# Six-axis robot training workstation

**Who and why**
- We are a young firm selling to vocational colleges. Trainees need an industrial six-axis robot that they may program, wire and open.
- Two colleges are waiting: five stations must be in use four months after release, and details will change after that.

**What it must teach**
- Feeding, conveying and palletising, tending a machine, and following a path on a turning workpiece.
- Our practice pieces are blocks of 40 × 28 × 16 mm (18 g) and a model car of 296 × 134 × 86 mm with a 9 mm hole lengthwise.
- Teachers rearrange the table without drilling.
- Trainees can see a drive train, adjust it and re-zero an axis with hand tools. They can trace the electrics, with live mains out of reach of fingers.

**Robot**
- Payload 3 kg; reach at least 500 mm to the wrist centre
- Main axes at least 200°/s
- Repeatability 0.1 mm
- Tool interface ISO 9409-1-31.5-4-M5
- Holds its position when power fails

**Station**
- Fits a bay of 2.1 × 1.1 m with the robot at rest; worktop 700 to 900 mm high
- Under 200 kg
- A person leaning on the worktop with 500 N leaves no lasting sag
- Indoor classroom use

**Supplies**
- Single-phase 220 V, at most 1.5 kW
- Compressed air, 0.4 to 0.6 MPa

**Safety**
- Reaching in from the operator's side stops all motion, on two channels and independently of the trainees' programs.
- An emergency stop is within the operator's reach.

**Volume and cost**
- 60 stations a year
- Build cost about €25,000 each

The designer's answer:

## What the brief loads

The worst case for the arm is 3 kg between the fingers, 130 mm ahead of the flange, with everything stretched out level. The tool adds about 0.5 kg. For the bench it is 500 N on the front edge.

## Choices that set the layout

| Question | Chosen | Loses, and why |
|---|---|---|
| Arm | Own castings round bought drives, with a bought controller | Finished arm: trainees can't open it freely, and it would be the largest single bill |
| Arm's place | Near the middle of the top | At one end, half of its working circle lies off the table |
| Worktop | Six slotted aluminium planks, about 47 kg | 10 mm steel plate: 1.8 × 0.9 × 0.01 m × 7,850 = 127 kg, which takes the station past 200 kg |
| Gearing | Strain wave units | Planetary with 5 arcmin of play: 782 mm × 0.00145 = 1.1 mm at the grip, against 0.1 mm |
| Covers | Printed nylon | Five moulds at an assumed €8,000 each add €667 per station in the first year, and delay the first five |

The top is 1,800 × 900 mm, 800 mm above the floor, with slots every 30 mm. The lower arm is 270 mm long. The wrist lies 302 mm ahead of the elbow and 70 mm above it, so reach is 270 + √(302² + 70²) = 580 mm.

From the waist axis, pallets, lane ends, dies and positioner lie 330 to 430 mm away. The tracing plate's far cut-out extends to about 590 mm, which a tilted lance reaches. The tool rest is at about 760 mm, so tools are changed by hand.

## Six axes against gravity

Estimated link masses are 4.3 kg (lower arm), 3.9 (elbow), 2.1 (forearm) and 1.3 (wrist and flange). The payload alone puts 3 × 9.81 × 0.782 = 23 N m on the shoulder.

| Axis | Motor and ratio | Needed, N m | Rated / peak, N m | Speed |
|---|---|---|---|---|
| Waist | 400 W, 121:1 | no gravity load | 67 / 167 | 250°/s |
| Shoulder | 400 W, 121:1 | 62 | 67 / 167 | 250°/s |
| Elbow | 150 W, belt, 101:1 | 28 | 35 / 82 | 250°/s |
| Forearm roll | 50 W, 80:1 | 6.7 | 7.8 / 23 | 320°/s |
| Wrist bend | 50 W, belt, 80:1 | 6.7 | 7.7 / 16 | 320°/s |
| Flange roll | 30 W, 50:1 | 1.5, load 50 mm off axis | 3.4 / 8.3 | 420°/s |

The waist turns about 3.5 kg m². At 67 N m that gives 19 rad/s², or full speed in 0.23 s.

Power is tighter. At 70 % efficiency and full speed, the shoulder needs 62 × 4.36 / 0.7 = 386 W. The elbow needs 174 W from a 150 W motor, and roll and bend need 53 W each from 50 W. A full sweep of these axes lasts only about a second, but lessons repeat it. The motors' mean load over a work cycle is to be worked out before release; if it exceeds their rating, speeds must be cut or larger motors fitted.

Every motor has a brake. Crossed roller bearings in the units carry the tilting loads; their ratings must be confirmed when ordering.

## Getting drives and cables through the joints

- **Elbow motor.** It sits in the lower arm's cross bar, 154.5 mm nearer the shoulder, and drives through a 1:1 belt. That leaves the elbow free for the roll motor and the harness.
- **Wrist motor.** The bend motor lies in the forearm, 108 mm behind its axis, because the flange drive fills the wrist body.
- **Two-sided lower arm.** The reducer carries one cheek and a thin ball bearing the other. The bearing's spigot reaches past the cheek's inner face, so a one-piece fork couldn't be fitted; the second cheek is a separate plate. Each outer ring slides against a wave spring, so tolerances in the castings' width don't load the bearings endways.
- **Strength.** Beside the motor opening, two strips of 27.5 × 8 mm have a section modulus of about 15,500 mm³. The shoulder's 167 N m peak gives 11 MPa in the plane of the cheek, before rim and cross bar are counted. Sideways bending, which both cheeks share, is to be tested.
- **Harness.** It runs inside the arm, through the second bearings. At waist and roll it lies in a U-shaped loop that rolls with the axis. Tool lines leave from the forearm and hang free.

## Feeding a 16 mm block

The cage leaves 0.5 mm round the block. The pusher is 15 mm high and runs 0.3 mm over the floor, so it passes 0.7 mm under the next block. It rests 11 mm behind the stack, and its 60 mm stroke sets the block on the belt's centre line. The belt lies 0.3 mm below the channel floor.

An 8 mm suction cup at 0.06 MPa lifts 50 mm² × 0.06 = 3 N, against 0.18 N for a block. It stands about 40 mm ahead of the fingers, so it can pick between guides and from pallets. Its lance is also the path-tracing pointer.

The car stands upright on a rotary stage. A tie rod and a top bearing steady it, so the small stage doesn't take the tipping load alone.

## Making 60 a year

| Pieces | Material | Process | What it asks of the shape |
|---|---|---|---|
| Eight arm castings | A356 | Sand cast, machined, painted | At least 1° draft on outer walls, 2 mm stock on machined faces |
| Arm covers, belt guards | PA12 | Nylon powder printing | Screw bosses within thin shells |
| Motor adapters, trunnion | 6061-T6 | Turned, drilled | Pilot and bore or bearing seat in one chucking |
| Tool flange | C45 | Turned, drilled | Standard face, dowel hole |
| Frame, planks, posts | 6063-T6 | Sawn stock profile | Square ends, tapped cores |
| Feeder and lane plates | 5052-H32 | Laser cut | Flat outlines |
| Dies, pallets, feeder channels | 6061-T6 | Sawn bar, milled | Open pockets |
| Panel, console | DC01 | Laser cut, folded, powder coated | Bend radius of one thickness |

Milling the base from solid would start with a billet of 270 × 180 × 166 mm, or 22 kg. Sand patterns are quick to make and can be altered between batches.

Motors, reducers, bearings, belts, controller, cylinders, valves, sensors and safety devices are bought.

## Fixing the arm to a slotted top

A 20 mm plate takes the base's four M10 screws. Its own four M6 screws, 210 mm apart, lie directly over two bearers. The shoulder's 167 N m peak alone pulls each with 167 / (2 × 0.21) = 400 N. Sideways inertia forces at shoulder height add to that, so the hold of the slots is to be tested.

## Stops and wiring

The emergency stop and a light curtain feed a safety relay, two channels each, past the PLC. Two relays open the controller's stop loops. Two more, in series, cut 24 V to valves, lanes and positioner. The panel is open so that circuits can be traced; its mains terminal block is covered. The 24 V supply's terminals lie in a recess 14 mm wide, open in front and at one side, which would let a finger in. A clear cover, 2 mm thick and held by two screws, closes both openings.

## Assembly and service

1. Build the lower frame, panel and controller, then the top with its ducts.
2. Build each direct drive aside, and the arm from the base upward. Lay the harness as the arm grows: its waist and roll loops are tied before the next link closes them in. The base cover goes on before the swing plate.
3. Pin elbow and wrist bend at zero, since a slack belt frees them from their brakes. Then tension both belts by sliding their motor plates, and set the zeros with 4 mm pins, or notches at roll and flange.
4. Close the other covers, then fit tool and modules, and lay cables and hoses.

Both belts are reached by removing a side cover, and the pin holes of their joints by removing the opposite one. The waist, shoulder and roll drives come out only after the links beyond them.

## Check against the brief

The model doesn't yet have the changes required below: it still has the supplied gripper, and lacks the guards, the exhaust valve and the gripper's own feed and valve.

- **Payload 3 kg:** not shown for the arm's drives. The shoulder needs 62 of its 67 N m on estimated masses, so the links are to be weighed; elbow, roll and bend rely on short overloads; the bearings are to be tested. With the supplied gripper it is missed: 2 × 0.2 × 42 N holds only 1.7 kg by friction at 0.5 MPa, without margin. A stronger gripper must replace it before release: 3 × 9.81 / (2 × 0.2) = 74 N at 0.4 MPa is the bare minimum. The margin for acceleration is to be worked out and the torque sums redone, as the new gripper's extra mass and length load the axes.
- **Reach, speed:** reach is met, 580 mm against 500. The main axes are rated 250°/s against 200, but full-load speed is to be tested: even at 200°/s the elbow needs 28 × 3.49 / 0.7 = 140 of its 150 W.
- **Repeatability:** to be tested.
- **Tool interface:** met, four M5 on 31.5 mm with a 20 mm recess and 5 mm dowel.
- **Holding without power:** brakes on all axes; to be tested loaded.
- **Exercises:** equipment for each is on the table; the paths round the turning car are to be tested.
- **Rearranging:** met for the modules, which are screwed to slots; the wiring ducts are stuck down and must be peeled off to move.
- **Opening the arm:** met; with screwed covers off, both belts can be seen and tensioned, and pins or notches set the zeros.
- **Traceable electrics:** met, by an open panel with coloured wires. Finger protection: at the 24 V supply, a clear cover held by screws closes the recess with the terminals, live mains among them; the rest is to be tested.
- **Bay:** met, under 1.88 × 0.96 m including hose and cable loops; that leaves the guards 0.22 m in length and 0.14 m in depth.
- **Worktop height:** met, 800 mm where 700 to 900 is allowed.
- **Mass:** 160 kg by estimate, without guards; the station is to be weighed with them.
- **500 N:** met. The front plank and its edge rail span 1.68 m. Sharing the load, they see up to 23 MPa and spring down about 5 mm. At the very edge the rail takes most of it; alone it would see 79 MPa and spring down about 18 mm, still without lasting sag, as 6063-T6 yields at about 170 MPa. A middle leg is the remedy if that disturbs lessons.
- **Power:** met on ratings, 1 kVA for the controller plus a 150 W supply: 1.15 kW and the supply's losses, against 1.5 kW.
- **Air:** met for blocks, as pushers and die give 80 N at 0.4 MPa and a full stack weighs under 3 N; gripping force falls with pressure.
- **Reaching in:** missed. The curtain covers only the space between two posts 667 mm apart, from 121 to 519 mm above the top. Hands can pass below or beside it, and ends and rear are open. The stop cuts the valves' 24 V but not the air, so a cylinder can still finish or reverse its stroke. Before release and any automatic run near people, clear guards must close the ends, the rear and the front round the curtain's field, passing behind the console, with any door wired into the stop; their height is to be worked out, their mass kept within the 40 kg left, and the arm, which reaches past the front and rear edges, held inside them by the controller's zones. By then a two-channel exhaust valve must also empty the lines of pushers and die at a stop. The gripper, now on the pushers' valve bank, needs its own feed and a valve that keeps its position without current, or it would drop its load or close on fingers. The places, lines and circuits of both valves are to be worked out. Stopping distance is to be tested, and sets the arm's speed; so is how far the cylinders run on while they empty through their throttles.
- **Emergency stop:** met for an operator at the front console. From the curtain's middle the button is 0.8 m to the right; reach from there is to be tested, and a second button added if it fails.
- **First five in four months, 60 a year:** not shown; suppliers' delivery times are to be asked and a schedule worked out. No injection moulds are needed, only sand patterns.
- **Indoor classroom use:** the noise of valves and ejector is to be measured, and silencers added if it disturbs lessons.
- **€25,000:** not costed; a priced parts list is needed before release. Sand castings, printed covers, stock profiles and the self-built arm serve it.

One further limit: the free-hanging tool lines keep the flange within half a turn each way, though its axis allows ±400°.

design.py (build123d, millimetres) builds the pieces and their assembly, and ends with product, the parts list, where each made piece names the folder of its shop programs. Part 1 of 6:

FILE: design.py
"""Robot training workstation: a six-axis 3 kg arm on a profile bench, with feeders, lanes, a positioner and its electrics."""

import math
from bisect import bisect
from collections import Counter, defaultdict
from contextlib import contextmanager
from functools import cache, partial
from itertools import accumulate, pairwise
from types import SimpleNamespace as Sizes

from build123d import *


def polar(r, angle):
    return r * math.cos(math.radians(angle)), r * math.sin(math.radians(angle))


def ring(pcd, count, start=0):
    """Points on a bolt circle."""
    return [polar(pcd / 2, start + 360 * k / count) for k in range(count)]


def corners(a, b, at=(0, 0)):
    """Four points, a and b to each side of a middle."""
    return [(at[0] + i * a, at[1] + j * b) for i in (-1, 1) for j in (-1, 1)]


# ---- Standard parts
PITCH = {2.5: 0.45, 3: 0.5, 4: 0.7, 5: 0.8, 6: 1, 8: 1.25, 10: 1.5, 12: 1.75, 16: 1.5, 20: 1.5, 22: 1, 32: 1.5}
CLEAR = {2.5: 2.9, 3: 3.4, 4: 4.5, 5: 5.5, 6: 6.6, 8: 9, 10: 11}
CAP_HEAD = {2.5: (4.5, 2), 3: (5.5, 2.5), 4: (7, 3), 5: (8.5, 4), 6: (10, 5), 8: (13, 6), 10: (16, 8)}  # across, key
BUTTON_HEAD = {3: (5.7, 2), 4: (7.6, 2.5), 5: (9.5, 3), 6: (10.5, 4), 8: (14, 5)}
NUT = {3: (5.5, 2.4), 4: (7, 3.2), 5: (8, 4.7), 12: (18, 10.8)}  # across flats, height
WASHER = {5: (10, 1), 8: (16, 1.6)}  # outside, thickness
BEARINGS = {"61816": (80, 100, 10, 150), "61810": (50, 65, 7, 52), "688": (8, 16, 5, 4)}  # bore, outside, width, grams
PLAY = 0.04  # comes off a pilot
GRIP = 0.02  # the interference of a dowel or a bush; half of it on a bearing ring
WAVE_ROOM = 2  # for the wave spring behind a bearing's outer ring, which slides in its seat
JOURNAL = 8.008  # 8 k6, in a 688 bearing
LEAD_IN = 0.5
STOCK = 2  # on the machined faces of castings
DRAFT = 1.5

# ---- The arm. In each link's frame x points forward, y to the left and z up, with all axes at zero.
SHOULDER_HEIGHT, LOWER_ARM_LENGTH, ELBOW_OFFSET, FOREARM_LENGTH, WRIST_LENGTH = 290, 270, 70, 302, 72
POSE = {"waist": -18, "shoulder": -13, "elbow": 18, "forearm roll": 0, "wrist bend": 85, "flange roll": 0}
RANGE = {"waist": (-165, 165), "shoulder": (-110, 110), "elbow": (-110, 70), "forearm roll": (-160, 160), "wrist bend": (-120, 120), "flange roll": (-400, 400)}

# Strain wave units, measured from the output face back: nose, flange, tail. A pin (diameter, length, place) clocks the housing, and another the output
UNIT_25 = Sizes(name="Reducer 25", ratio=121, flange_d=107, body_d=85, pilot_d=84, out_d=66, cup_d=55, nose=22, flange=10, tail=8, disc=14,
                holes=ring(96, 8, 22.5), screw=5, pin=(5, 16, polar(48, 0)), out_holes=ring(50, 6), out_screw=8, out_pin=(6, 16, polar(25, 30)),
                adapter=8, adapter_holes=ring(74, 4), adapter_screw=4, seal=(60, 1.5), grams=(820, 480, 130))
UNIT_20 = Sizes(name="Reducer 20", ratio=101, flange_d=93, body_d=72, pilot_d=70, out_d=54, cup_d=48, nose=20, flange=8, tail=8, disc=12,
                holes=ring(82, 6, 30), screw=5, pin=(5, 16, polar(41, 0)), out_holes=ring(40, 6), out_screw=5, out_pin=(5, 16, polar(20, 30)),
                adapter=0, shaft=(-30, 26), grams=(560, 290, 100))
UNIT_14 = Sizes(name="Reducer 14", ratio=80, flange_d=73, body_d=56, pilot_d=56, out_d=42, cup_d=33, nose=17, flange=7, tail=6, disc=10,
                holes=ring(65, 6), screw=4, pin=(3, 10, polar(32.5, 270)), out_holes=ring(30, 6), out_screw=4, out_pin=(3, 10, polar(15, 30)),
                adapter=6, adapter_holes=ring(48, 4), adapter_screw=3, seal=(37, 1.5), grams=(340, 120, 40))
UNIT_FLAT = Sizes(name="Reducer flat", ratio=80, flange_d=66, body_d=50, pilot_d=0, out_d=40, cup_d=36, nose=13, flange=4, tail=0, disc=8,
                  holes=ring(58, 4, 45), screw=3, pin=(3, 10, polar(29, 0)), out_holes=ring(26, 6), out_screw=3, out_pin=(3, 10, polar(13, 30)),
                  adapter=0, shaft=(-27, -9), grams=(140, 80, 35))
UNIT_11 = Sizes(name="Reducer 11", ratio=50, flange_d=62, body_d=48, pilot_d=46, out_d=36, cup_d=24, nose=10, flange=5, tail=8, disc=9,
                holes=ring(55, 4, 45), screw=3, pin=(3, 10, polar(27.5, 270)), out_holes=ring(30, 4)[1:], out_screw=3, out_pin=(3, 10, polar(13, 22)),
                adapter=5, adapter_holes=ring(38, 4), adapter_screw=2.5, seal=(27, 1), grams=(170, 65, 15))
OUT_PROUD, OUT_PILOT = 3, 2  # an output flange stands proud of its unit, and enters its link

# Servo motors, measured from the mounting face back
MOTOR_400 = Sizes(name="Motor 400", watts=400, frame=60, corner_d=80, pcd=70, screw=5, flange=7, spigot_d=50, shaft_d=14, shaft=22, end_screw=4, case=56, brake=(54, 26), resolver=(46, 16), grams=(820, 330, 380, 110))
MOTOR_150 = Sizes(name="Motor 150", watts=150, frame=40, corner_d=54, pcd=46, screw=4, flange=5, spigot_d=30, shaft_d=8, shaft=20, end_screw=3, case=66, brake=(38, 24), resolver=(36, 14), grams=(400, 150, 170, 60))
MOTOR_50 = Sizes(**{**vars(MOTOR_150), "name": "Motor 50", "watts": 50, "case": 44, "grams": (220, 80, 150, 50)})
MOTOR_30 = Sizes(name="Motor 30", watts=30, frame=28, corner_d=39, pcd=33, screw=2.5, flange=4, spigot_d=20, shaft_d=6, shaft=14, end_screw=2.5, case=48, brake=(27, 20), resolver=(26, 14), grams=(125, 40, 65, 25))
SHAFT_FLAT = 0.6
MOTOR_PLUG = Sizes(l=14, w=11, h=9, lead=5.5, socket=(10, 7, 3), barb=0.4)

# 3M toothed belts, each between two like pulleys
BELT_PITCH, PULLEY_BORE, PULLEY_FLANGE, BELT_THICK, MOTOR_PLATE = 3, 8, 1.5, 1.4, 4
ELBOW_BELT = Sizes(name="Elbow belt", teeth=30, length=399, width=9, y=73)
WRIST_BELT = Sizes(name="Wrist belt", teeth=24, length=288, width=6, y=47)
LANE_BELT = Sizes(name="Lane drive belt", teeth=24, length=339, width=6, y=-55)
for belt in (ELBOW_BELT, WRIST_BELT, LANE_BELT):
    belt.centres, belt.pulley_d, belt.pulley_w = (belt.length - belt.teeth * BELT_PITCH) / 2, belt.teeth * BELT_PITCH / math.pi - 0.76, belt.width + 0.5 + 2 * PULLEY_FLANGE

BASE = Sizes(foot=180, foot_h=14, body_d=179, top=166, room_d=158, deck=(122, 138), box_rear=-180, box_w=124, box_top=148,
             bolts=corners(75, 75), dowels=[(-55, 80), (55, 80)], cover_screws=[(-171, -51), (-171, 51), (-97, -51), (-97, 51)],
             plate_screws=corners(46, 48, (0, 75)), window=(88, 88), plate=3, groove=120, stop_r=98)
WAIST_LOOP = Sizes(r=67, entry=138, bend=312, tie=(62, 212), runs=(125, 162.5))  # the harness lies in a U that rolls round at half the axis's speed; angles in the pose
ROLL_LOOP = Sizes(r=43.7, entry=90, bend=360, tie=(42.5, 253), exit=225, runs=(109, 137), groove=(72, 100))  # likewise, about the forearm's axis
WAIST_OUT = BASE.deck[1] + UNIT_25.flange + UNIT_25.nose
SWING = Sizes(d=208, bottom=WAIST_OUT - OUT_PILOT, top=187, screws=corners(16, 76), dowels=[(0, -62), (0, 62)], foot_top=194, screw_seat=185,
              buffers=[((-93, 0), 187), ((84, 0), 188)], dog_angle=-21, dog=(13, 23, 11))
BARREL_D, BARREL_HALF = 120, 57
NECK = [(166, -80, 60, -44, 44, 3, 0), (187, -77, 58, -43, 43, 3, 0), (199, -67, 56, -40, 40, 3.3, 0), (212, -56, 54, -39, 39, 3.6, 0),
        (235, -53, 54, -40, 40, 4, 0), (262, -54, 56, -46, 46, 4, 0), (286, -55, 57, -48, 48, 4, 0)]
CHEEK = Sizes(low_r=70, high_r=43, inside=59, parting=64, seat=67, floor=69, rim=80, wall=6, crown=(23, 13), screws=[(-54, 62), (54, 62), (-39, 215), (39, 215)])
CHEEK_OUT = CHEEK.inside + OUT_PILOT
BAR_Z = LOWER_ARM_LENGTH - ELBOW_BELT.centres
BAR = Sizes(w=100, h=58, room=(62, 46), screws=corners(39, 15, (0, BAR_Z)), dowels=[(-39, BAR_Z), (39, BAR_Z)])
ELBOW = Sizes(barrel_d=108, front=128, bulkhead=(96, 108), wall=6, seam_z=75, seam_angle=27, cover_screws=corners(50, 44), stop=polar(66, 290), lugs=(50, 73, 11.5, 40))
ELBOW_ROWS = [(-78, 8, 126, -53, 53, 5.5, 0), (-50, 4, 129, -55, 55, 6, 0), (0, 2, 131, -56, 56, 6, 0), (55, 5, 129, -56, 56, 5, 0),
              (95, 13, 126, -56, 56, 3, 0), (128, 16, 124, -54, 54, 2.1, 0), (150, 17, 123, -53, 53, 2.1, 0)]
ROLL_OUT = ELBOW.bulkhead[1] + UNIT_14.flange + UNIT_14.nose
WRIST_MOTOR_X = FOREARM_LENGTH - WRIST_BELT.centres
FOREARM = Sizes(rear=ROLL_OUT - OUT_PILOT, rear_wall=142, collar_d=108, root=(186, 48), end_r=42, side=47, fork=33, fork_x=228, front_wall=222, motor_seat=36, crown=13,
                cover_screws=[(158, 0), (250, -29), (250, 29)], motor_screws=corners(14, 26, (WRIST_MOTOR_X, 0)), plug_d=42, socket=(166, 16), air=[(190, 8), (190, 22)], pad_z=45, earth=(234, -12))
WRIST = Sizes(r=41, half=31, rear=-32, nose=49, end_half=34, cap=-65, screw_seat=24, cover_screws=[(-21, -24), (21, 24)], bearing_y=-37,
              trunnion_face=-29, trunnion_pilot=(35, 5), trunnion_screws=ring(42, 4, 45))
BEND_OUT = WRIST.half - OUT_PILOT
FLANGE_OUT = WRIST.nose + UNIT_11.flange + UNIT_11.nose
FLANGE = Sizes(d=40, recess_d=20, recess=4, holes=ring(31.5, 4, 45), dowel=(15.75, 0))  # ISO 9409-1-31.5-4-M5
ROLL_STOP = Sizes(post=3, sleeve=(7, 10), pins=[polar(32.5, a) for a in (-6.5, 6.5)])  # the post stands on one of the roll unit's screws
# With an axis at zero, a pin passes through one link into the next; roll and flange have a notch in each of two rims instead
ZERO = Sizes(pin=4, waist=polar(82.7, 50), shoulder=(38, 38), elbow=(28, -34), bend=(-27, 26), notch=(3.2, 8, 1.55))
COVER_WALL = 2.5
ENCODER_BOARD = Sizes(w=64, h=44, holes=corners(27, 17), cell=(0, 10.3), z=95, spacer=10)

# The tool: z points away from the flange.
TOOL = Sizes(base=44, base_h=13, plate=(16, 24), plate_screws=[(-4.5, 6.5), (4.5, 6.5)], plate_dowels=[(-17.5, 6.5), (17.5, 6.5)], screws=[(-8, 49), (8, 49)], dowels=[(-8, 38), (8, 60)],
             gripper=(16, 84), head=(44, 20, 10), port=30, jaw=(9, 15), finger_top=88, finger=54, finger_screws=[5, 13], grip=130,
             holder=(32, 66), holder_y=52, lance_y=40, lance_d=6, lance_wall=1.5, lance_seat=14, jaw_travel=(-2, 3), lance=(84, 18, 30, 36))  # lance: straight, bend angle, bend radius, tip
BLOCK = (40, 28, 16)

# ---- The bench
TOP_LENGTH, TOP_WIDTH, TOP_Z, PLANK_W, PLANK_T, SLOT_PITCH, CAP_T = 1800, 900, 800, 150, 25, 30, 3
SLOT = Sizes(mouth=8, lip=2, wide=15, shoulder=5.5, deep=8.5, core=6.8)
UNDER_TOP = TOP_Z - PLANK_T
BEAM = Sizes(w=40, h=60, x=868, length=694, z=125)
LEG = Sizes(w=30, d=60, y=230)
RAIL_Y, CROSS_RAIL_X, FOOT_Y, FOOT_PLATE = (-220, 125), -555, 310, (40, 74, 6)
BEARER = Sizes(size=30, x=BEAM.x - LEG.w, length=874, rails=(-422, -188.5, 345, 422), plank_screws=(-405, -255, -105, 105, 255, 405),
               middle_screws=(-105, -45, 45, 105, 195, 255), middle=(-63, 147))  # the middle bearers run under all four screws of the robot's plate
GUSSET = Sizes(leg=58, w=28, t=6, holes=(15, 42))
PLATE_T = 6
ROBOT_AT, ROBOT_PLATE = (42, 150), Sizes(l=260, w=240, t=20, screws=corners(105, 105))

# Feeders, from the magazine's middle on the top
FEEDER_AT = [(-748, 0), (-748, 300)]
FEEDER = Sizes(walls=(-80, -12), wall_cores=(-30, 30), block_z=117, floor=125, deck=149, half=34, front=-56, rear=62, cage_y=-29, cage_top=362, table_screws=[(-48, -45), (-48, 45)],
               deck_screws=[(-28, 22), (28, 22)], end_screws=[(-27.5, 10), (27.5, 10)], sensor=(-33, 22), socket=(-80, -48), ram_z=133.5, stroke=60, pusher=(46, 15), rod_d=6)
CAGE = (BLOCK[0] + 1, BLOCK[1] + 1)  # clear between the rods
CAGE_RODS = corners(11, (CAGE[1] + FEEDER.rod_d) / 2, (0, FEEDER.cage_y)) + corners((CAGE[0] + FEEDER.rod_d) / 2, 7, (0, FEEDER.cage_y))
LANE = Sizes(y=-78, z=102.5, w=30, h=40, idler=-100, drive=480, gap=24, roller_d=42, crown=0.3, belt_t=1.2, belt_w=26, stands=(58, 318), clips=(-8, 100), motor_z=45, guide_h=12, plate_length=78, plate_screws=(42, 66), guide_screw=30, jack_z=-6.5)
LANE_MOTOR_X = LANE.drive - math.sqrt(LANE_BELT.centres ** 2 - (LANE.z - LANE.motor_z) ** 2)
PALLET_AT, PALLET = [(-283, 75), (-270, 375)], Sizes(l=132, w=96, h=22, floor=8, post=118, corner=20)
POSITIONER_AT = (255, -165)
POSITIONER = Sizes(base=10, column_y=135, column_h=405, arm=140, table_h=20, car=296, centre=14, arm_z=385, screws=corners(38, 45, (0, 105)), stage_screws=[(-32, 0), (32, 0)])
POST_FOOT = Sizes(l=84, w=60, screws=[(-32, 0), (32, 0)])
CURTAIN_AT, CURTAIN = [(-272, -405), (395, -405)], Sizes(post=525, low=100, length=428)
SENSOR_POST_AT, SENSOR_POST_H = (62, -105), 292
CONSOLE_AT, CONSOLE = (805, -315), Sizes(w=295, slope=32, face=186, lip=20, post=38, t=1.5, floor=3, terminals=(-20, 122), shift=(-55, -85), screen=(-38, 93), buttons=[(112, 156), (112, 96), (112, 64), (112, 30)], screws=(45, 125), cable_way=(-90, 120))
HOUSING_AT, HOUSING = (425, 315), Sizes(l=340, w=150, h=140, t=1.5, screws=corners(130, 90))
DIE = Sizes(half=40, bed=8, top=32, axis=20, parting=-42, fixed=24, moving=32, platen=12, stroke=58, bars=(-30, 30), screws=(-18, 18), table_screws=[(-12, -75), (18, 83)])
TOOL_REST_AT, TRACING_AT, SENSOR_PLATE_AT = (778, 35), (520, -45), (-200, 45)
DUCT = Sizes(w=25, h=28, wall=1.2, pitch=12.5, slot=4.5)
TOP_DUCTS = {"Left duct": ((-648, -412), 90, 600), "Front duct": ((-635, -399), 0, 320), "Short duct": ((-327, -386), 90, 150),
             "Long duct": ((-440, -223), 0, 1280), "Right duct": ((853, -236), 90, 650)}  # start, heading, length
DRIVER_BOARD, DRIVER_AT = Sizes(w=110, h=100, holes=corners(48, 45), spacer=14), (-565, -300)

# The electrical panel, from its middle; its face lies on the back of the front rails.
PANEL_AT = (-387, RAIL_Y[0] + LEG.w / 2, 437)
PANEL = Sizes(w=594, h=668, t=1.5, flange=24, pitch=(30, 15), slot=(14, 6), rails=(150, -90), fixings=(-312, 323), duct=(32, 45), duct_x=220, duct_z=(-187, 30, 248), rail_screws=(-150, 150),
              cable_ways=[(-180, 217), (-66, 212), (180, -228)], trunk_way=(170, 218), earth=(-150, 210))  # cable_ways: mains in, then the controller's mains lead twice
GLAND_HOLE = 16.5
CONTROLLER_AT, CONTROLLER = (272, -295), (440, 520, 245)
CONTROLLER_PLUGS, PLUG_LENGTH, MAINS_PLUG_AT = [(-118, 24), (0, 200)], 62, (-300, RAIL_Y[1])  # mains, pendant
PENDANT_AT, PENDANT = (185, -288), Sizes(w=180, l=262, t=46, slope=33)
VALVES_AT, REGULATOR_AT, SPEED_CONTROL_AT = [(-402, -315), (-405, 405)], (-866, 405), (-490, -195)
TABLE_TERMINALS_AT = (-482, -285)


# ================================================================ Sketches
def disc(d, at=(0, 0)):
    return Face(Wire.make_circle(d / 2)).moved(Pos(*at))


def poly(points, r=0):
    face = Face(Wire.make_polygon([(*p, 0) for p in points]))
    return face.fillet_2d(r, face.vertices()) if r else face


def rect(x0, x1, y0, y1, r=0):
    return poly([(x0, y0), (x1, y0), (x1, y1), (x0, y1)], r)


def centred(w, h, r=0, at=(0, 0)):
    return rect(at[0] - w / 2, at[0] + w / 2, at[1] - h / 2, at[1] + h / 2, r)


def hexagon(across):
    return poly(ring(across / math.cos(math.pi / 6), 6))


def hull(*circles):
    """The band round circles (x, y, r), listed anticlockwise."""
    pairs = list(zip(circles, circles[1:] + circles[:1]))
    turns = [math.atan2(b[1] - a[1], b[0] - a[0]) - math.acos((a[2] - b[2]) / math.dist(a[:2], b[:2])) for a, b in pairs]
    rim = lambda c, t: (c[0] + c[2] * math.cos(t), c[1] + c[2] * math.sin(t), 0)
    edges = []
    for (a, b), t, then in zip(pairs, turns, turns[1:] + turns[:1]):
        edges += [Edge.make_line(rim(a, t), rim(b, t)), Edge.make_three_point_arc(rim(b, t), rim(b, t + (then - t) % math.tau / 2), rim(b, then))]
    return Face(Wire(edges))


def oblong(a, b, d):
    return hull((*a, d / 2), (*b, d / 2))


def holed(outline, *holes):
    return Face(outline.outer_wire(), [*outline.inner_wires(), *(h.outer_wire() for h in holes)])


def discs(d, points):
    return [disc(d, p) for p in points]


def less(outline, *others):
    return outline.cut(*others).faces()[0]


def flatted(d):
    """A shaft's section, with its flat toward +x."""
    return less(disc(d), rect(d / 2 - SHAFT_FLAT, d, -d, d))


# ================================================================ Features
# An axis is "x", "y", "z" or a plane. Sketches across "x" lie in y and z, across "y" in x and z; levels are measured along the axis.
WAYS = {"x": Vector(1, 0, 0), "y": Vector(0, 1, 0), "z": Vector(0, 0, 1)}
PLANES = {"x": Plane.YZ, "y": Plane.XZ, "z": Plane.XY}
PIECES, MAKERS, FEATURES, in_hand = {}, {}, {}, []


def way(axis):
    return axis.z_dir if isinstance(axis, Plane) else WAYS[axis[-1]] * (-1 if axis[0] == "-" else 1)


def plane(axis, level):
    own = axis if isinstance(axis, Plane) else PLANES[axis]
    return Plane(own.origin + way(axis) * level, own.x_dir, own.z_dir)


def point(axis, level, at):
    return plane(axis, level).from_local_coords(Vector(*at))


def prism(outline, axis, a, b):
    return Solid.extrude(outline.moved(plane(axis, a).location), way(axis) * (b - a))


def pad(outline, axis, a, b, draft=DRAFT, edge=0):
    """A drafted extrusion from level a to b, with its far edge rounded."""
    face, along = outline.moved(plane(axis, a).location), way(axis) * (b - a)
    solid = Solid.extrude_taper(face if face.normal_at().dot(along) > 0 else -face, along, draft)
    return solid.fillet(edge, max(solid.faces(), key=lambda f: f.center().dot(along)).edges()) if edge else solid


def spun(profile, at=Plane.XY):
    """The solid of a profile of (radius, height)."""
    return Solid.revolve(poly(profile).moved(Plane.XZ.location), 360, Axis.Z).moved(at.location)


def note(kind, **sizes):
    """Keeps a feature's sizes with the piece in hand; its programs are worked out from them."""
    in_hand[-1].append(Sizes(kind=kind, **sizes))


def boss(outline, axis, a, b, mode=Mode.ADD):
    outlines = outline if isinstance(outline, list) else [outline]
    extrude([o.moved(plane(axis, a).location) for o in outlines], b - a, dir=way(axis), mode=mode)


def hollow(outline, axis, a, b):
    boss(outline, axis, a, b, Mode.SUBTRACT)


def blend(part, radius, test):
    """Rounds the edges of the part in hand whose middles pass a test."""
    fillet([e for e in part.edges() if test(e @ 0.5)], radius)


def remove(*solids):
    add(list(solids), mode=Mode.SUBTRACT)


def facing(axis, top, end, at=(0, 0)):
    """The plane at level top whose normal points at the tool."""
    return Plane(point(axis, top, at), plane(axis, top).x_dir, way(axis) * (1 if top > end else -1))


def pocket(outline, axis, top, floor, name="pocket"):
    hollow(outline, axis, top, floor)
    note("pocket", name=name, outline=outline.moved(plane(axis, floor).location), out=facing(axis, top, floor).z_dir, depth=abs(top - floor))


def face_off(axis, top, floor, name):
    hollow(centred(1200, 1200), axis, top, floor)
    note("face", name=name, at=point(axis, floor, (0, 0)), out=facing(axis, top, floor).z_dir, depth=abs(top - floor))


def seat(d, axis, top, floor, name, at=(0, 0), over=0):
    """An H7 bore with a lead-in at level top; over is the stock that stands above its mouth."""
    mouth, r, deep = facing(axis, top, floor, at), d / 2, abs(top - floor)
    remove(spun([(0, over + 0.1), (r + LEAD_IN, over + 0.1), (r + LEAD_IN, 0), (r, -LEAD_IN), (r, -deep), (0, -deep)], mouth))
    note("seat", name=name, at=mouth.origin, out=mouth.z_dir, d=d, depth=deep)


def spigot(d, axis, top, floor, name, reach, at=(0, 0), lead_in=True):
    """A round spigot with the face about it cleared to the diameter reach."""
    end, r, deep, edge = facing(axis, top, floor, at), d / 2, abs(top - floor), LEAD_IN * lead_in
    remove(spun([(r - edge, 0), (reach / 2, 0), (reach / 2, -deep), (r, -deep), *([(r, -edge)] if edge else [])], end))
    note("spigot", name=name, at=end.origin, out=end.z_dir, d=d, depth=deep, reach=reach, edge=edge)


def holes(kind, d, axis, top, end, points, profile, **more):
    mouths = [facing(axis, top, end, p) for p in points]
    remove(*(spun([(0, 0), *profile, *([(0, profile[-1][1])] if profile[-1][0] else [])], m) for m in mouths))
    for mouth in mouths:
        note(kind, at=mouth.origin, out=mouth.z_dir, d=d, depth=abs(top - end), **more)


def drill(d, axis, top, end, points, blind=False):
    """A blind one ends in the drill's point."""
    deep = abs(top - end)
    holes("drill", d, axis, top, end, points, [(d / 2, 0), (d / 2, -deep), *([(0, -deep - 0.3 * d)] if blind else [])], blind=blind)


def ream(d, axis, top, end, points, blind=False):
    """A blind one is drilled half a millimetre further, and ends in the drill's point."""
    deep, core = abs(top - end), d / 2 - 0.1
    holes("ream", d, axis, top, end, points, [(d / 2, 0), (d / 2, -deep), *([(core, -deep), (core, -deep - 0.5), (0, -deep - 0.5 - 0.6 * core)] if blind else [])], blind=blind)


def countersink(screw, axis, top, end, points):
    """For an ISO 10642 head, flush."""
    head, d = 2.24 * screw, CLEAR[screw]
    holes("drill", d, axis, top, end, points, [(head / 2, 0), (d / 2, (d - head) / 2), (d / 2, -abs(top - end))], blind=False, sink=head)


def tap(d, axis, top, end, points, blind=True):
    """A thread to level end; a blind one is drilled two pitches further."""
    deep, core = abs(top - end), (d - PITCH[d]) / 2
    holes("tap", d, axis, top, end, points, [(d / 2, 0), (d / 2, -deep), *([(core, -deep), (core, -deep - 2 * PITCH[d])] if blind else [])], blind=blind)


def stud(d, axis, root, tip, at=(0, 0)):
    boss(disc(d, at), axis, root, tip)
    note("stud", at=point(axis, root, at), out=facing(axis, root, tip).z_dir, d=d, depth=abs(root - tip))


def turned(*profile):
    revolve(poly(profile).moved(Plane.XZ.location), Axis.Z)
    note("turned", profile=profile)


def sawn(section, axis, a, b):
    boss(section, axis, a, b)
    note("sawn", section=section, axis=axis, ends=(a, b))


def sheet(t, outline):
    """The face of a sheet piece that stays flat, from z = 0 up."""
    boss(outline, "z", 0, t)
    note("flat", t=t, outline=outline)
    return Sizes(t=t, folded=Location(), flat=Location())


def flange(parent, a, b, angle, outline, k=0.38):
    """Folds a flange on the left of the edge from a to b, at a radius of one thickness. Its sketch has x along that edge from a, and y from the end of the bend."""
    t, width = parent.t, math.dist(a, b)
    edge, hinge, allowance = Pos(*a) * Rot(0, 0, math.degrees(math.atan2(b[1] - a[1], b[0] - a[0]))), 2 * t if angle > 0 else -t, math.radians(abs(angle)) * t * (1 + k)
    folded, flat = parent.folded * edge * Pos(0, 0, hinge) * Rot(angle, 0, 0) * Pos(0, 0, -hinge), parent.flat * edge
    bend = Solid.revolve(rect(0, width, 0, t).moved(Plane.XZ.location), abs(angle), Axis((0, 0, hinge), (math.copysign(1, angle), 0, 0)))
    add([bend.moved(parent.folded * edge), prism(outline, "z", 0, t).moved(folded)])
    note("bend", angle=angle, k=k, ends=[(flat * Pos(x, allowance / 2)).position for x in (0, width)], outline=rect(0, width, 0, allowance).moved(flat))
    note("flat", t=t, outline=outline.moved(flat * Pos(0, allowance)))
    return Sizes(t=t, folded=folded, flat=flat * Pos(0, allowance))


def piece(name, **entry):
    """Lists a piece under its name, with what the product says of it."""
    def listed(make):
        @cache
        def built():
            in_hand.append(FEATURES.setdefault(name, []))
            part = make()
            in_hand.pop()
            return part
        PIECES[name], MAKERS[name], built.name = entry, built, name
        return built
    return listed


def made(name, material, finish):
    return piece(name, folder=name.lower().replace(" ", "_"), material=material, finish=finish)


def bought(name, what, finish, grams, material="steel", **more):
    return piece(name, bought=what, finish=finish, material=material, grams=grams, **more)


ORANGE, ANODISED, PANEL_GREY = "#dd5a1c paint", "aluminium", "#c9d1d3 paint"
casting = partial(made, material="aluminium A356", finish=ORANGE)
cover = partial(made, material="PA12", finish=ORANGE)
extrusion = partial(made, material="aluminium 6063-T6", finish=ANODISED)
machined = partial(made, material="aluminium 6061-T6", finish=ANODISED)
folded = partial(made, material="aluminium 5052-H32", finish=ANODISED)


# ================================================================ Lofts
def section(x, y0, y1, z0, z1, n, mid):
    """The outline across X at x. n: 2 an ellipse, 6 nearly square. Both halves lean in from mid by the draft."""
    y, half, edges = (y0 + y1) / 2, (y1 - y0) / 2, []
    for high in (z1 - mid, z0 - mid):
        lean, turns = math.tan(math.radians(DRAFT)) * abs(high), [k * math.pi / 400 for k in range(401)]
        rise = [abs(math.sin(t)) ** (2 / n) if 0 < k < 400 else 0 for k, t in enumerate(turns)]
        fine = [Vector(x, y + (half - lean * r) * math.copysign(abs(math.cos(t)) ** (2 / n), math.cos(t)), mid + high * r) for t, r in zip(turns, rise)]
        run = [0, *accumulate((b - a).length for a, b in zip(fine, fine[1:]))]
        spots = [(bisect(run, s := run[-1] * k / 16) - 1, s) for k in range(1, 16)]
        points = [fine[0], *(fine[i] + (fine[i + 1] - fine[i]) * ((s - run[i]) / (run[i + 1] - run[i])) for i, s in spots), fine[-1]]
        ways = [Vector(0, -lean, sign * high).normalized() * (run[-1] / 16) for sign in (1, -1)]
        edges.append(Edge.make_spline(points, ways, parameters=list(range(17)), scale=False))
    return Wire(edges)


def even(rows, count=24):
    """Rows at even steps, on curves that pass through the given ones and never overshoot them."""
    steps = [math.hypot(b[0] - a[0], max(abs(v - u) for u, v in zip(a[1:5], b[1:5]))) for a, b in zip(rows, rows[1:])]
    rates = [[(v - u) / h for u, v in zip(a, b)] for a, b, h in zip(rows, rows[1:], steps)]
    slopes = [rates[0], *([2 * p * q / (p + q) if p * q > 0 else 0 for p, q in zip(a, b)] for a, b in zip(rates, rates[1:])), rates[-1]]
    out = []
    for i in range(count):
        s, k = i * sum(steps) / (count - 1), 0
        while k < len(steps) - 1 and s > steps[k]:
            s, k = s - steps[k], k + 1
        t, h = s / steps[k], steps[k]
        out.append([(1 + 2 * t) * (1 - t) ** 2 * a + t * (1 - t) ** 2 * h * p + t * t * (3 - 2 * t) * b + t * t * (t - 1) * h * q for a, b, p, q in zip(rows[k], rows[k + 1], slopes[k], slopes[k + 1])])
    return out


def body(rows, at, wall=0, edge=0):
    """A smooth solid along the plane's X through rows (x, y0, y1, z0, z1, n, mid), or with wall the room in it. edge rounds its first end."""
    rows = [(r[0], r[1] + wall, r[2] - wall, r[3] + wall, r[4] - wall, *r[5:]) for r in rows]
    if edge:
        (x, y0, y1, z0, z1, *rest), r = rows[0], edge - wall
        turns = [(r * (1 - math.cos(t)), r * (1 - math.sin(t))) for t in map(math.radians, (12, 30, 50, 70, 90))]
        rows = [(x + wall + on, y0 + off, y1 - off, z0 + off, z1 - off, *rest) for on, off in turns] + rows[1:]
    return Solid.make_loft([at * section(*r) for r in even(rows)])


def crown(circles, y, heights, edge, wall=0):
    """A domed side cover over the band round two circles, from level y up; heights are those over the two centres."""
    (x0, z0, _), (x1, z1, _) = circles
    along, wires = Vector(x1 - x0, 0, z1 - z0), []
    for turn in (0, 14, 28, 42, 56, 70, 84):
        rise, inset = math.sin(math.radians(turn)), wall + (edge - wall) * (1 - math.cos(math.radians(turn)))
        low = y + (heights[0] - wall) * rise - (0.5 if wall and not turn else 0)
        wire = hull(*((a, b, r - inset) for a, b, r in circles)).outer_wire().moved(plane("y", low).location)
        wires.append(wire.rotate(Axis((x0, low, z0), along.cross(WAYS["y"])), math.degrees(math.atan((heights[1] - heights[0]) * rise / along.length))))
    return Solid.make_loft(wires)


# ================================================================ Standard parts
def make_cap_screw(d, length):
    with BuildPart() as screw:
        head, key = CAP_HEAD[d]
        turned((0, -length), (0.4 * d, -length), (d / 2, 0.1 * d - length), (d / 2, 0), (head / 2, 0), (head / 2, 0.9 * d), (head / 2 - 0.1 * d, d), (0, d))
        hollow(hexagon(key), "z", 0.45 * d, d)
    return screw.part


def make_washer_screw(d, length):
    """z = 0 is the underside of its captive washer."""
    with BuildPart() as screw:
        (head, key), (outside, t) = CAP_HEAD[d], WASHER[d]
        turned((0, 0), (outside / 2, 0), (outside / 2, t), (head / 2, t), (head / 2, t + 0.9 * d), (head / 2 - 0.1 * d, t + d), (0, t + d))
        hollow(hexagon(key), "z", t + 0.45 * d, t + d)
        stud(d, "z", 0, t - length)
    return screw.part


def make_button_screw(d, length):
    with BuildPart() as screw:
        head, key = BUTTON_HEAD[d]
        turned((0, -length), (0.4 * d, -length), (d / 2, 0.1 * d - length), (d / 2, 0), (head / 2, 0), (head / 2, 0.1 * d), (0.38 * head, 0.38 * d), (0.62 * key, 0.55 * d), (0, 0.55 * d))
        hollow(hexagon(key), "z", 0.2 * d, d)
    return screw.part


def make_sunk_screw(d, length):
    with BuildPart() as screw:
        turned((0, -length), (0.4 * d, -length), (d / 2, 0.1 * d - length), (d / 2, -0.62 * d), (1.12 * d, 0), (0, 0))
        hollow(hexagon(BUTTON_HEAD[d][1]), "z", -0.4 * d, 0)
    return screw.part


def make_set_screw(d, length):
    with BuildPart() as screw:
        turned((0, -length), (0.38 * d, -length), (d / 2, 0.12 * d - length), (d / 2, 0), (0, 0))
        hollow(hexagon(d / 2), "z", -d / 2, 0)
    return screw.part


def make_dowel(d, length):
    with BuildPart() as dowel:
        turned((0, 0), (0.4 * d, 0), (d / 2, 0.1 * d), (d / 2, length - 0.1 * d), (0.4 * d, length), (0, length))
    return dowel.part


def make_nut(d, sizes):
    with BuildPart() as nut:
        boss(holed(hexagon(sizes[0]), disc(d)), "z", 0, sizes[1])
    return nut.part


def make_thin_nut(d, across, h):
    with BuildPart() as nut:
        boss(hexagon(across), "z", 0, h)
        tap(d, "z", h, 0, [(0, 0)], blind=False)
    return nut.part


def make_washer(bore, d, t):
    with BuildPart() as washer:
        boss(holed(disc(d), disc(bore)), "z", 0, t)
    return washer.part


WIDE_WASHER = bought("Wide washer", "washer DIN 7349 6.4 x 17 x 3", "zinc steel", 5)(partial(make_washer, 6.4, 17, 3))
CONTACT_WASHER = bought("Contact washer", "toothed contact washer 4.3 x 14 x 1, which bites through anodising and paint", "zinc steel", 1)(partial(make_washer, 4.3, 14, 1))


def make_slot_nut(d):
    """A hammer nut for the 8 mm slot; z = 0 is the profile's face and x runs along the slot."""
    with BuildPart() as nut:
        turned((0, -0.3), (3.85, -0.3), (3.85, -SLOT.lip), (7.2, -SLOT.lip), (7.2, -5.4), (5.8, -6.6), (0, -6.6))
        boss(centred(7.8, 16), "z", -8, 0, Mode.INTERSECT)
        tap(d, "z", -0.3, -6.6, [(0, 0)], blind=False)
    return nut.part


def make_spacer(length):
    with BuildPart() as spacer:
        boss(hexagon(5.5), "z", 0, length)
        stud(3, "z", 0, -6)
        tap(3, "z", length, length - 7, [(0, 0)])
    return spacer.part


def make_bearing_ring(bore, outside, width, outer):
    with BuildPart() as bearing:
        r, rib = (bore + outside) / 4 - 0.1 * (outside - bore) + 0.05 * outer, 0.12 * (outside - bore)
        rim, race = (outside if outer else bore) / 2, [(r, width / 2 + rib), (r + rib, width / 2), (r, width / 2 - rib)]
        turned((rim, 0), (rim, width), (r, width), *race * (outside > 20), (r, 0))
    return bearing.part


def make_wave_spring(bore, outside):
    """Three waves and a gap, on its seat at z = 0; it is drawn 0.3 into the ring that it presses on."""
    with BuildPart() as spring:
        t = 0.5
        rise = lambda angle: (WAVE_ROOM + 0.3 - t) * (1 - math.cos(math.radians(3 * angle))) / 2
        loft([rect(bore / 2, outside / 2, rise(a), rise(a) + t).moved(Rot(0, 0, a) * Plane.XZ.location) for a in range(0, 360, 10)])
    return spring.part


WAVE_SPRINGS = {size: bought(f"Wave spring {outside}", f"wave spring washer for a {outside} mm bearing seat, {newtons} N", "blackened steel", round(outside / 20), "spring steel", flexible=True)(partial(make_wave_spring, outside - 7, outside - 1))
                for size, newtons in (("61816", 120), ("61810", 60)) for outside in [BEARINGS[size][1]]}


def make_o_ring(bore, cord):
    with BuildPart() as seal:
        Torus((bore + cord) / 2, cord / 2)
    return seal.part


for size, (bore, outside, width, grams) in BEARINGS.items():
    for part, share in (("outer", 0.65), ("inner", 0.35)):
        what = f"BEARING {size}" if len(size) == 3 else f"sealed ball bearing {size}-2RS, {bore} x {outside} x {width}"
        bought(f"Bearing {size} {part}", what, "steel", round(grams * share))(partial(make_bearing_ring, bore, outside, width, part == "outer"))
SCREWS = {"Cap": ("ISO4762", make_cap_screw), "Button": ("ISO7380", make_button_screw), "Countersunk": ("ISO10642", make_sunk_screw), "Set": ("ISO4026", make_set_screw)}


def screw(kind, d, length):
    name = f"{kind} screw M{d}x{length}"
    return MAKERS.get(name) or piece(name, bought=f"{SCREWS[kind][0]} M{d}x{length}")(partial(SCREWS[kind][1], d, length))


def dowel(d, length):
    name = f"Dowel {d}x{length}"
    return MAKERS.get(name) or piece(name, bought=f"ISO2338 {d}x{length}")(partial(make_dowel, d, length))


def washer_screw(d, length):
    name = f"Washer screw M{d}x{length}"
    return MAKERS.get(name) or bought(name, f"socket cap screw M{d} x {length}, 12.9, with captive washer", "blackened steel", round(0.007 * d * d * (length + 2.5 * d)))(partial(make_washer_screw, d, length))


ROD_NUT = piece("Thin nut M6", bought="ISO4035 M6")(partial(make_nut, 6, (10, 3)))
NUTS = {d: piece(f"Nut M{d}", bought=f"ISO4032 M{d}")(partial(make_nut, d, sizes)) for d, sizes in NUT.items()}
SLOT_NUTS = {d: bought(f"Slot nut M{d}", f"hammer nut M{d} for slot 8", "zinc steel", 3)(partial(make_slot_nut, d)) for d in (4, 5, 6)}
THIN_NUTS = {d: bought(f"Thin nut M{d}", f"lock nut M{d} x {PITCH[d]:g}, {across} across", "nickel", d // 4, "brass")(partial(make_thin_nut, d, across, 4)) for d, across in ((8, 13), (16, 19), (20, 24), (32, 36))}
SPACERS = {n: bought(f"Spacer M3x{n}", f"hexagon spacer M3 x {n}, male and female", "brass", 2, "brass")(partial(make_spacer, n)) for n in (ENCODER_BOARD.spacer, DRIVER_BOARD.spacer)}


# ================================================================ Drives, all
def make_motor_stator(m):
    """Case, winding and both end shields."""
    with BuildPart() as stator:
        outline = (centred(m.frame, m.frame) & disc(m.corner_d)).faces()[0]
        boss(outline, "z", -m.flange, 0)
        boss(less(outline, *discs(CAP_HEAD[m.screw][0] + 2, ring(m.pcd, 4, 45)), *discs(CAP_HEAD[m.screw][0] + 5, ring(m.corner_d, 4, 45))), "z", 8 - m.case, -m.flange)
        boss(disc(m.brake[0]), "z", -m.case, 8 - m.case)
        boss(disc(m.spigot_d - PLAY), "z", 0, 2.5)
        hollow(disc(m.frame / 2 + 0.6), "z", 7 - m.case, -8)
        hollow(disc(m.shaft_d + 0.06), "z", -m.case, 3)
        drill(CLEAR[m.screw], "z", 0, -m.flange, ring(m.pcd, 4, 45))
    return stator.part


def make_motor_rotor(m):
    """Shaft with its flat, magnets, brake disc and resolver rotor."""
    with BuildPart() as rotor:
        brake_z, resolver_z = -m.case - 6, -m.case - m.brake[1] - 3
        boss(disc(m.shaft_d), "z", resolver_z - 6, 4)
        boss(flatted(m.shaft_d), "z", 4, m.shaft)
        boss(disc(m.frame / 2), "z", 7.1 - m.case, -8.1)
        boss(disc(m.brake[0] - 9), "z", brake_z, brake_z + 3)
        boss(disc(m.resolver[0] / 2), "z", resolver_z - 6, resolver_z)
        tap(m.end_screw, "z", m.shaft, m.shaft - 10, [(0, 0)])
    return rotor.part


def make_motor_brake(m):
    with BuildPart() as brake:
        boss(holed(disc(m.brake[0]), disc(m.shaft_d + 1)), "z", -m.case - m.brake[1], -m.case)
        hollow(disc(m.brake[0] - 8), "z", -m.case - 6.2, -m.case - 2.8)
    return brake.part


def motor_sockets(m):
    """The places of the power and the feedback socket, with x along their leads: on the side of a large motor, where the leads run in its corner grooves, and on the end of the others."""
    end = -m.case - m.brake[1] - m.resolver[1]
    if m is MOTOR_400:
        return [Rot(0, 0, a) * Plane((m.brake[0] / 2 + 0.5, 0, end + 7.5), (0, 0, 1), (1, 0, 0)).location for a in (135, 45)]
    return [Plane((0, y, end), (-1, 0, 0), (0, 0, -1)).location for y in (6, -6)]


def socket_shape(key, play=0):
    """One corner is cut off as a key, another for power than for feedback; a groove at the foot takes the plug's barbs."""
    (a, b, h), barb = (MOTOR_PLUG.socket[0] / 2 + play, MOTOR_PLUG.socket[1] / 2 + play, MOTOR_PLUG.socket[2] + play), MOTOR_PLUG.barb
    keyed = poly([(key * x, y) for x, y in ((-a, -b), (a, -b), (a, b - 2), (a - 2, b), (-a, b))])
    return prism(keyed, "z", 0, h).cut(*(prism(rect(-a, a, k * (b - barb), k * b), "z", 0, 1.2 - play) for k in (-1, 1)))


def make_motor_resolver(m):
    """With its converter, turn counter and the motor's two sockets."""
    with BuildPart() as resolver:
        front = -m.case - m.brake[1]
        boss(disc(m.resolver[0]), "z", front - m.resolver[1], front)
        for place, key in zip(motor_sockets(m), (1, -1)):
            add([socket_shape(key).moved(place), *[prism(centred(MOTOR_PLUG.l, MOTOR_PLUG.w), "z", -6, 0).moved(place)] * (m is MOTOR_400)])
        hollow(disc(m.resolver[0] / 2 + 0.6), "z", front - 10, front)
    return resolver.part


def make_motor_lead_plug(key):
    with BuildPart() as plug:
        boss(centred(MOTOR_PLUG.l, MOTOR_PLUG.w, 1.5), "z", 0, MOTOR_PLUG.h)
        remove(socket_shape(key, 0.05))
    return plug.part


MOTOR_PLUGS = [bought(name, what, finish, 3, "PA6")(partial(make_motor_lead_plug, key)) for name, what, finish, key in (
    ("Power plug", "angled motor plug, 6 poles, 500 V 9 A, keyed and latched", "black plastic", 1), ("Feedback plug", "angled feedback plug, 5 poles in and out, 30 V 1 A, screened, keyed and latched", "light grey plastic", -1))]


def unit_length(u):
    return u.nose + u.flange + u.tail


def make_reducer_housing(u):
    """The rigid ring with the crossed roller bearing's outer race."""
    with BuildPart() as housing:
        end, race, roller = -unit_length(u), u.out_d / 2 + 0.03, (u.disc - OUT_PROUD) / 2 - 1
        middle = -(OUT_PROUD + u.disc) / 2
        boss(disc(u.body_d - PLAY), "z", -u.nose, -OUT_PROUD)
        boss(disc(u.flange_d), "z", -u.nose - u.flange, -u.nose)
        if u.tail:
            boss(disc(u.pilot_d - PLAY), "z", end, -u.nose - u.flange)
        remove(spun([(0, 0), (race, 0), (race, middle + roller), (race + roller, middle), (race, middle - roller), (race, -u.disc - 0.2), (0, -u.disc - 0.2)]))
        hollow(disc(u.cup_d + 0.1), "z", end + 2, -u.disc)
        drill(CLEAR[u.screw], "z", -u.nose, -u.nose - u.flange, u.holes)
        ream(u.pin[0] - GRIP, "z", -u.nose, -u.nose - u.flange, [u.pin[2]])
        if u.adapter:
            hollow(disc(u.cup_d + 1), "z", end, end + 2.5)
            hollow(holed(disc(u.seal[0] + 2.6 * u.seal[1]), disc(u.seal[0] - 0.2)), "z", end, end + 0.8 * u.seal[1])
            tap(u.adapter_screw, "z", end, end + 9, u.adapter_holes)
        elif u.shaft[0] < end:
            hollow(disc(PULLEY_BORE + 0.06), "z", end, end + 2)
    return housing.part


def make_reducer_flexspline(u):
    """The thin cup with the output flange and the crossed roller bearing's inner race."""
    with BuildPart() as cup:
        r, roller, middle, rim = (u.out_d - PLAY) / 2, (u.disc - OUT_PROUD) / 2 - 1, -(OUT_PROUD + u.disc) / 2, 2.6 - unit_length(u)
        bore = PULLEY_BORE / 2 + 0.03 if u is UNIT_20 else 4.5
        turned((bore, 0), (r - LEAD_IN, 0), (r, -LEAD_IN), (r, middle + roller), (r + roller, middle), (r, middle - roller), (r, -u.disc),
               (u.cup_d / 2, -u.disc), (u.cup_d / 2, rim), (u.cup_d / 2 - 0.8, rim), (u.cup_d / 2 - 0.8, -u.disc), (bore, -u.disc))
        tap(u.out_screw, "z", 0, 1 + 2 * PITCH[u.out_screw] - u.disc, u.out_holes)
        ream(u.out_pin[0] - GRIP, "z", 0, -u.out_pin[1] / 2, [u.out_pin[2]], blind=True)
    return cup.part


def shaft_end(u):
    """Where the motor's shaft ends in a unit."""
    return u.motor.shaft - unit_length(u) - u.adapter


def make_reducer_wave_generator(u):
    with BuildPart() as cam:
        back = 2.8 - unit_length(u)
        boss(disc(u.cup_d - 1.7), "z", back, back + min(u.cup_d / 5, -back - u.disc - 1))
        if u.adapter:
            boss(disc(u.motor.shaft_d + 7), "z", back, shaft_end(u) + 2)
            hollow(flatted(u.motor.shaft_d), "z", back, shaft_end(u))
            drill(CLEAR[u.motor.end_screw], "z", shaft_end(u) + 2, shaft_end(u), [(0, 0)])
        else:
            low, high = u.shaft
            plain = (low, 4) if high > 0 else (-unit_length(u) - 0.5, high)
            boss(disc(PULLEY_BORE), "z", *plain)
            boss(flatted(PULLEY_BORE), "z", low, high)
    return cam.part


def make_adapter(u):
    """Between a motor's face at z = 0 and its unit."""
    with BuildPart() as adapter:
        m, r, pilot, t = u.motor, u.pilot_d / 2 - 0.25, (u.cup_d + 1 - PLAY) / 2, u.adapter
        turned((m.spigot_d / 2 + LEAD_IN, 0), (r - LEAD_IN, 0), (r, LEAD_IN), (r, t), (pilot, t), (pilot, t + 2 - LEAD_IN), (pilot - LEAD_IN, t + 2), (m.spigot_d / 2, t + 2), (m.spigot_d / 2, LEAD_IN))
        tap(m.screw, "z", 0, t, ring(m.pcd, 4, 45), blind=False)
        drill(CLEAR[u.adapter_screw], "z", 0, t, u.adapter_holes)
    return adapter.part


def make_pulley(belt, flanged):
    """Its bore has the shaft's flat, which carries the torque; the set screw only keeps it in its place."""
    with BuildPart() as pulley:
        d, w, rim = belt.pulley_d, belt.pulley_w, PULLEY_FLANGE * flanged
        boss(less(disc(d), *discs(1.9, ring(d - 0.6, belt.teeth))), "z", rim, w - rim)
        if flanged:
            boss(disc(d + 4), "z", 0, rim)
            boss(disc(d + 4), "z", w - rim, w)
        hollow(flatted(PULLEY_BORE), "z", 0, w)
        tap(3, "x", d / 2, 3, [(0, w / 2)], blind=False)
    return pulley.part


def make_belt(centres, d, thick, width):
    with BuildPart() as loop:
        boss(holed(oblong((0, 0), (centres, 0), d + 2 * thick), oblong((0, 0), (centres, 0), d)), "z", 0, width)
    return loop.part


for m in (MOTOR_400, MOTOR_150, MOTOR_50, MOTOR_30):
    what = f"AC servo motor {m.watts} W 200 V, {m.frame} frame, with 24 V brake and absolute multi-turn resolver encoder, 5 V, RS-485"
    m.stator, m.rotor, m.brake_case, m.resolver_case = (
        bought(f"{m.name} {part}", what, finish, grams)(partial(make, m)) for (part, finish, make), grams in
        zip((("stator", "black paint", make_motor_stator), ("rotor", "steel", make_motor_rotor), ("brake", "zinc steel", make_motor_brake), ("resolver", "dark grey plastic", make_motor_resolver)), m.grams))
for u, m in ((UNIT_25, MOTOR_400), (UNIT_20, MOTOR_150), (UNIT_14, MOTOR_50), (UNIT_FLAT, MOTOR_50), (UNIT_11, MOTOR_30)):
    u.motor, what = m, f"strain wave reducer unit {u.name.split()[1]}, {u.ratio}:1, with crossed roller bearing and lip seal"
    u.housing, u.flexspline, u.cam = (
        bought(f"{u.name} {part}", what, finish, grams)(partial(make, u)) for (part, finish, make), grams in
        zip((("housing", "blackened steel", make_reducer_housing), ("flexspline", "steel", make_reducer_flexspline), ("wave generator", "steel", make_reducer_wave_generator)), u.grams))
    if u.adapter:
        u.o_ring = piece("O-ring {}x{}".format(*u.seal), bought="ORING {}x{}".format(*u.seal))(partial(make_o_ring, *u.seal))
for belt in (ELBOW_BELT, WRIST_BELT, LANE_BELT):
    belt.pulley, belt.plain_pulley = (  # the driven one has no flanges, so that the belt slides on over it
        MAKERS.get(name) or bought(name, f"timing pulley 3M, {belt.teeth} teeth, {kind}, D bore 8", ANODISED, belt.teeth - 12, "aluminium")(partial(make_pulley, belt, kind == "two flanges"))
        for name, kind in ((f"Pulley {belt.teeth}T", "two flanges"), (f"Plain pulley {belt.teeth}T", "no flanges")))
    belt.loop = bought(belt.name, f"timing belt {belt.length}-3M-{belt.width}", "black rubber", belt.width, "rubber")(partial(make_belt, belt.centres, belt.pulley_d, BELT_THICK, belt.width))


@machined("Large motor adapter")
def make_large_motor_adapter():
    return make_adapter(UNIT_25)


@machined("Middle motor adapter")
def make_middle_motor_adapter():
    return make_adapter(UNIT_14)


@machined("Small motor adapter")
def make_small_motor_adapter():
    return make_adapter(UNIT_11)


UNIT_25.plate, UNIT_14.plate, UNIT_11.plate = make_large_motor_adapter, make_middle_motor_adapter, make_small_motor_adapter


def motor_plate(w, h, slots, d):
    """Slides 2 mm each way along x to tension its belt."""
    with BuildPart() as plate:
        sheet(MOTOR_PLATE, holed(centred(w, h, 5), disc(MOTOR_50.spigot_d + 0.3), *(oblong((x - 2, y), (x + 2, y), d) for x, y in slots)))
        tap(MOTOR_50.screw, "z", MOTOR_PLATE, 0, ring(MOTOR_50.pcd, 4, 45), blind=False)
    return plate.part


@made("Elbow motor plate", "mild steel S235", "zinc steel")
def make_elbow_motor_plate():
    return motor_plate(48, 90, [(z - BAR_Z, x) for x, z in BAR.screws], CLEAR[4])


@made("Wrist motor plate", "mild steel S235", "zinc steel")
def make_wrist_motor_plate():
    return motor_plate(46, 63, [(x - WRIST_MOTOR_X, z) for x, z in FOREARM.motor_screws], CLEAR[3])


def make_buffer(d, h, thread, long):
    with BuildPart() as buffer:
        turned((0, 0), (d / 2, 0), (d / 2, h - 1), (d / 2 - 1, h), (0, h))
        hollow(hexagon(thread / 2 + 1), "z", h - 5, h)
        stud(thread, "z", 0, -long)
    return buffer.part


WAIST_STOP = bought("Waist stop", "stop pin 18 x 18, M12, hardened steel with a polyurethane jacket", "black rubber", 40)(partial(make_buffer, 18, 18, 12, 18))
SHOULDER_BUFFER = bought("Shoulder buffer", "rubber buffer 16 x 13, M6", "black rubber", 6, "rubber")(partial(make_buffer, 16, 13, 6, 9))
ELBOW_STOP = bought("Elbow stop", "stop pin 16 x 12, M8, hardened steel with a polyurethane jacket", "black rubber", 16)(partial(make_buffer, 16, 12, 8, 10))
ROLL_POST = bought("Roll stop sleeve", "spacer sleeve 4.3 x {} x {}, hardened".format(*ROLL_STOP.sleeve), "zinc steel", 2)(partial(make_washer, 4.3, *ROLL_STOP.sleeve))


TIE = Sizes(foot=(-4, 14, -5, 5), t=2, screw=9.5)


def make_cable_tie(height, w, h):
    """On its screwed mount, drawn up round the leads, which run along x at this height."""
    with BuildPart() as tie:
        boss(holed(rect(*TIE.foot, 2), disc(CLEAR[3], (TIE.screw, 0))), "z", 0, TIE.t)
        boss(centred(7 if height > 20 else 5, 7), "z", TIE.t, height - h / 2)
        boss(centred(w + 2, h + 2, 3, (0, height)), "x", -2.5, 2.5)
        hollow(centred(w, h, 2, (0, height)), "x", -4, 4)
    return tie.part


CABLE_TIES = {name: bought(f"{name} cable tie", f"cable tie on a screw mount {height:g} high, for {w:g} x {h:g}", "black plastic", 3, "PA6")(partial(make_cable_tie, height, w, h))
              for name, (height, w, h) in {"Base": (40, 22.6, 8.6), "Waist": (8.5, 22.6, 8.6), "Arm": (14, 16.6, 8.6), "Roll": (8.5, 12.6, 8.6), "Wrist": (6.5, 8.6, 4.6), "Panel": (16, 12.6, 8.6)}.items()}


def tie_at(kind, side, level, at, turn):
    """Where a cable tie stands on a face; its screw lies toward turn."""
    return Sizes(make=CABLE_TIES[kind], side=side, level=level, at=at, turn=turn, place=Pos(*at) * Rot(0, 0, turn), screw=tuple(a + b for a, b in zip(at, polar(TIE.screw, turn))),
                 seat=rect(*(side + math.copysign(0.5, side) for side in TIE.foot), 2.5).moved(Pos(*at) * Rot(0, 0, turn)))


# ================================================================ The arm's links
# Each casting is its skin less its room, both with their stock, and then what is machined.
def unit_seat(u, axis, top, shoulder, through, at=(0, 0), blind=False):
    """The recess, pilot bore, screw circle and pin hole for a unit's flange"""
    inward, (d, length, pin) = math.copysign(1, through - shoulder), u.pin
    if top != shoulder:
        pocket(disc(u.flange_d + 1, at), axis, top, shoulder, "recess for the reducer")
    seat(u.pilot_d or u.body_d, axis, shoulder, through, "reducer pilot", at)
    tap(u.screw, axis, shoulder, shoulder + inward * (2 * u.screw + 3) if blind else through, [(at[0] + a, at[1] + b) for a, b in u.holes], blind)
    ream(d, axis, shoulder, shoulder + inward * (length / 2 + 0.5), [(at[0] + pin[0], at[1] + pin[1])], blind=True)

def output_seat(u, axis, face, heads, at=(0, 0), hand=1):
    """The pilot recess, screw holes and pin hole for a unit's output flange; hand is -1 where the sketch sees the flange from behind"""
    floor, beyond, (d, _, pin) = face + math.copysign(OUT_PILOT, heads - face), heads + math.copysign(STOCK + 1, heads - face), u.out_pin
    seat(u.out_d, axis, face, floor, "output pilot", at)
    drill(CLEAR[u.out_screw], axis, floor, beyond, [(at[0] + a, at[1] + b) for a, b in u.out_holes])
    ream(d, axis, floor, beyond, [(at[0] + pin[0], at[1] + hand * pin[1])])


@cache
def base_skin():
    with BuildPart() as skin:
        add(pad(centred(BASE.foot, BASE.foot, 14), "z", -STOCK, BASE.foot_h, edge=2))
        add(pad(disc(BASE.body_d), "z", -STOCK, BASE.top + STOCK, 1.05))
        add(pad(rect(BASE.box_rear - 24, -40, -BASE.box_w / 2, BASE.box_w / 2, 10), "z", -STOCK, BASE.box_top + STOCK, 1.05))
        add(pad(rect(70, BASE.body_d / 2 + 2, -16, 16, 5), "z", -STOCK, BASE.top - 4, 1.05, edge=2))
        blend(skin, 4, lambda p: abs(abs(p.Y) - BASE.box_w / 2) < 4 and -70 < p.X < -55 and 40 < p.Z < 120)
    return skin.part


WAIST_STOP_AT = polar(BASE.stop_r, SWING.dog_angle + 180)
BASE_HATCH = less(rect(BASE.box_rear + 8, -89, -53, 53, 8), *discs(20, BASE.cover_screws), disc(28, WAIST_STOP_AT))
BASE_TIE = tie_at("Base", "z", 8, (-108, 2), 195)
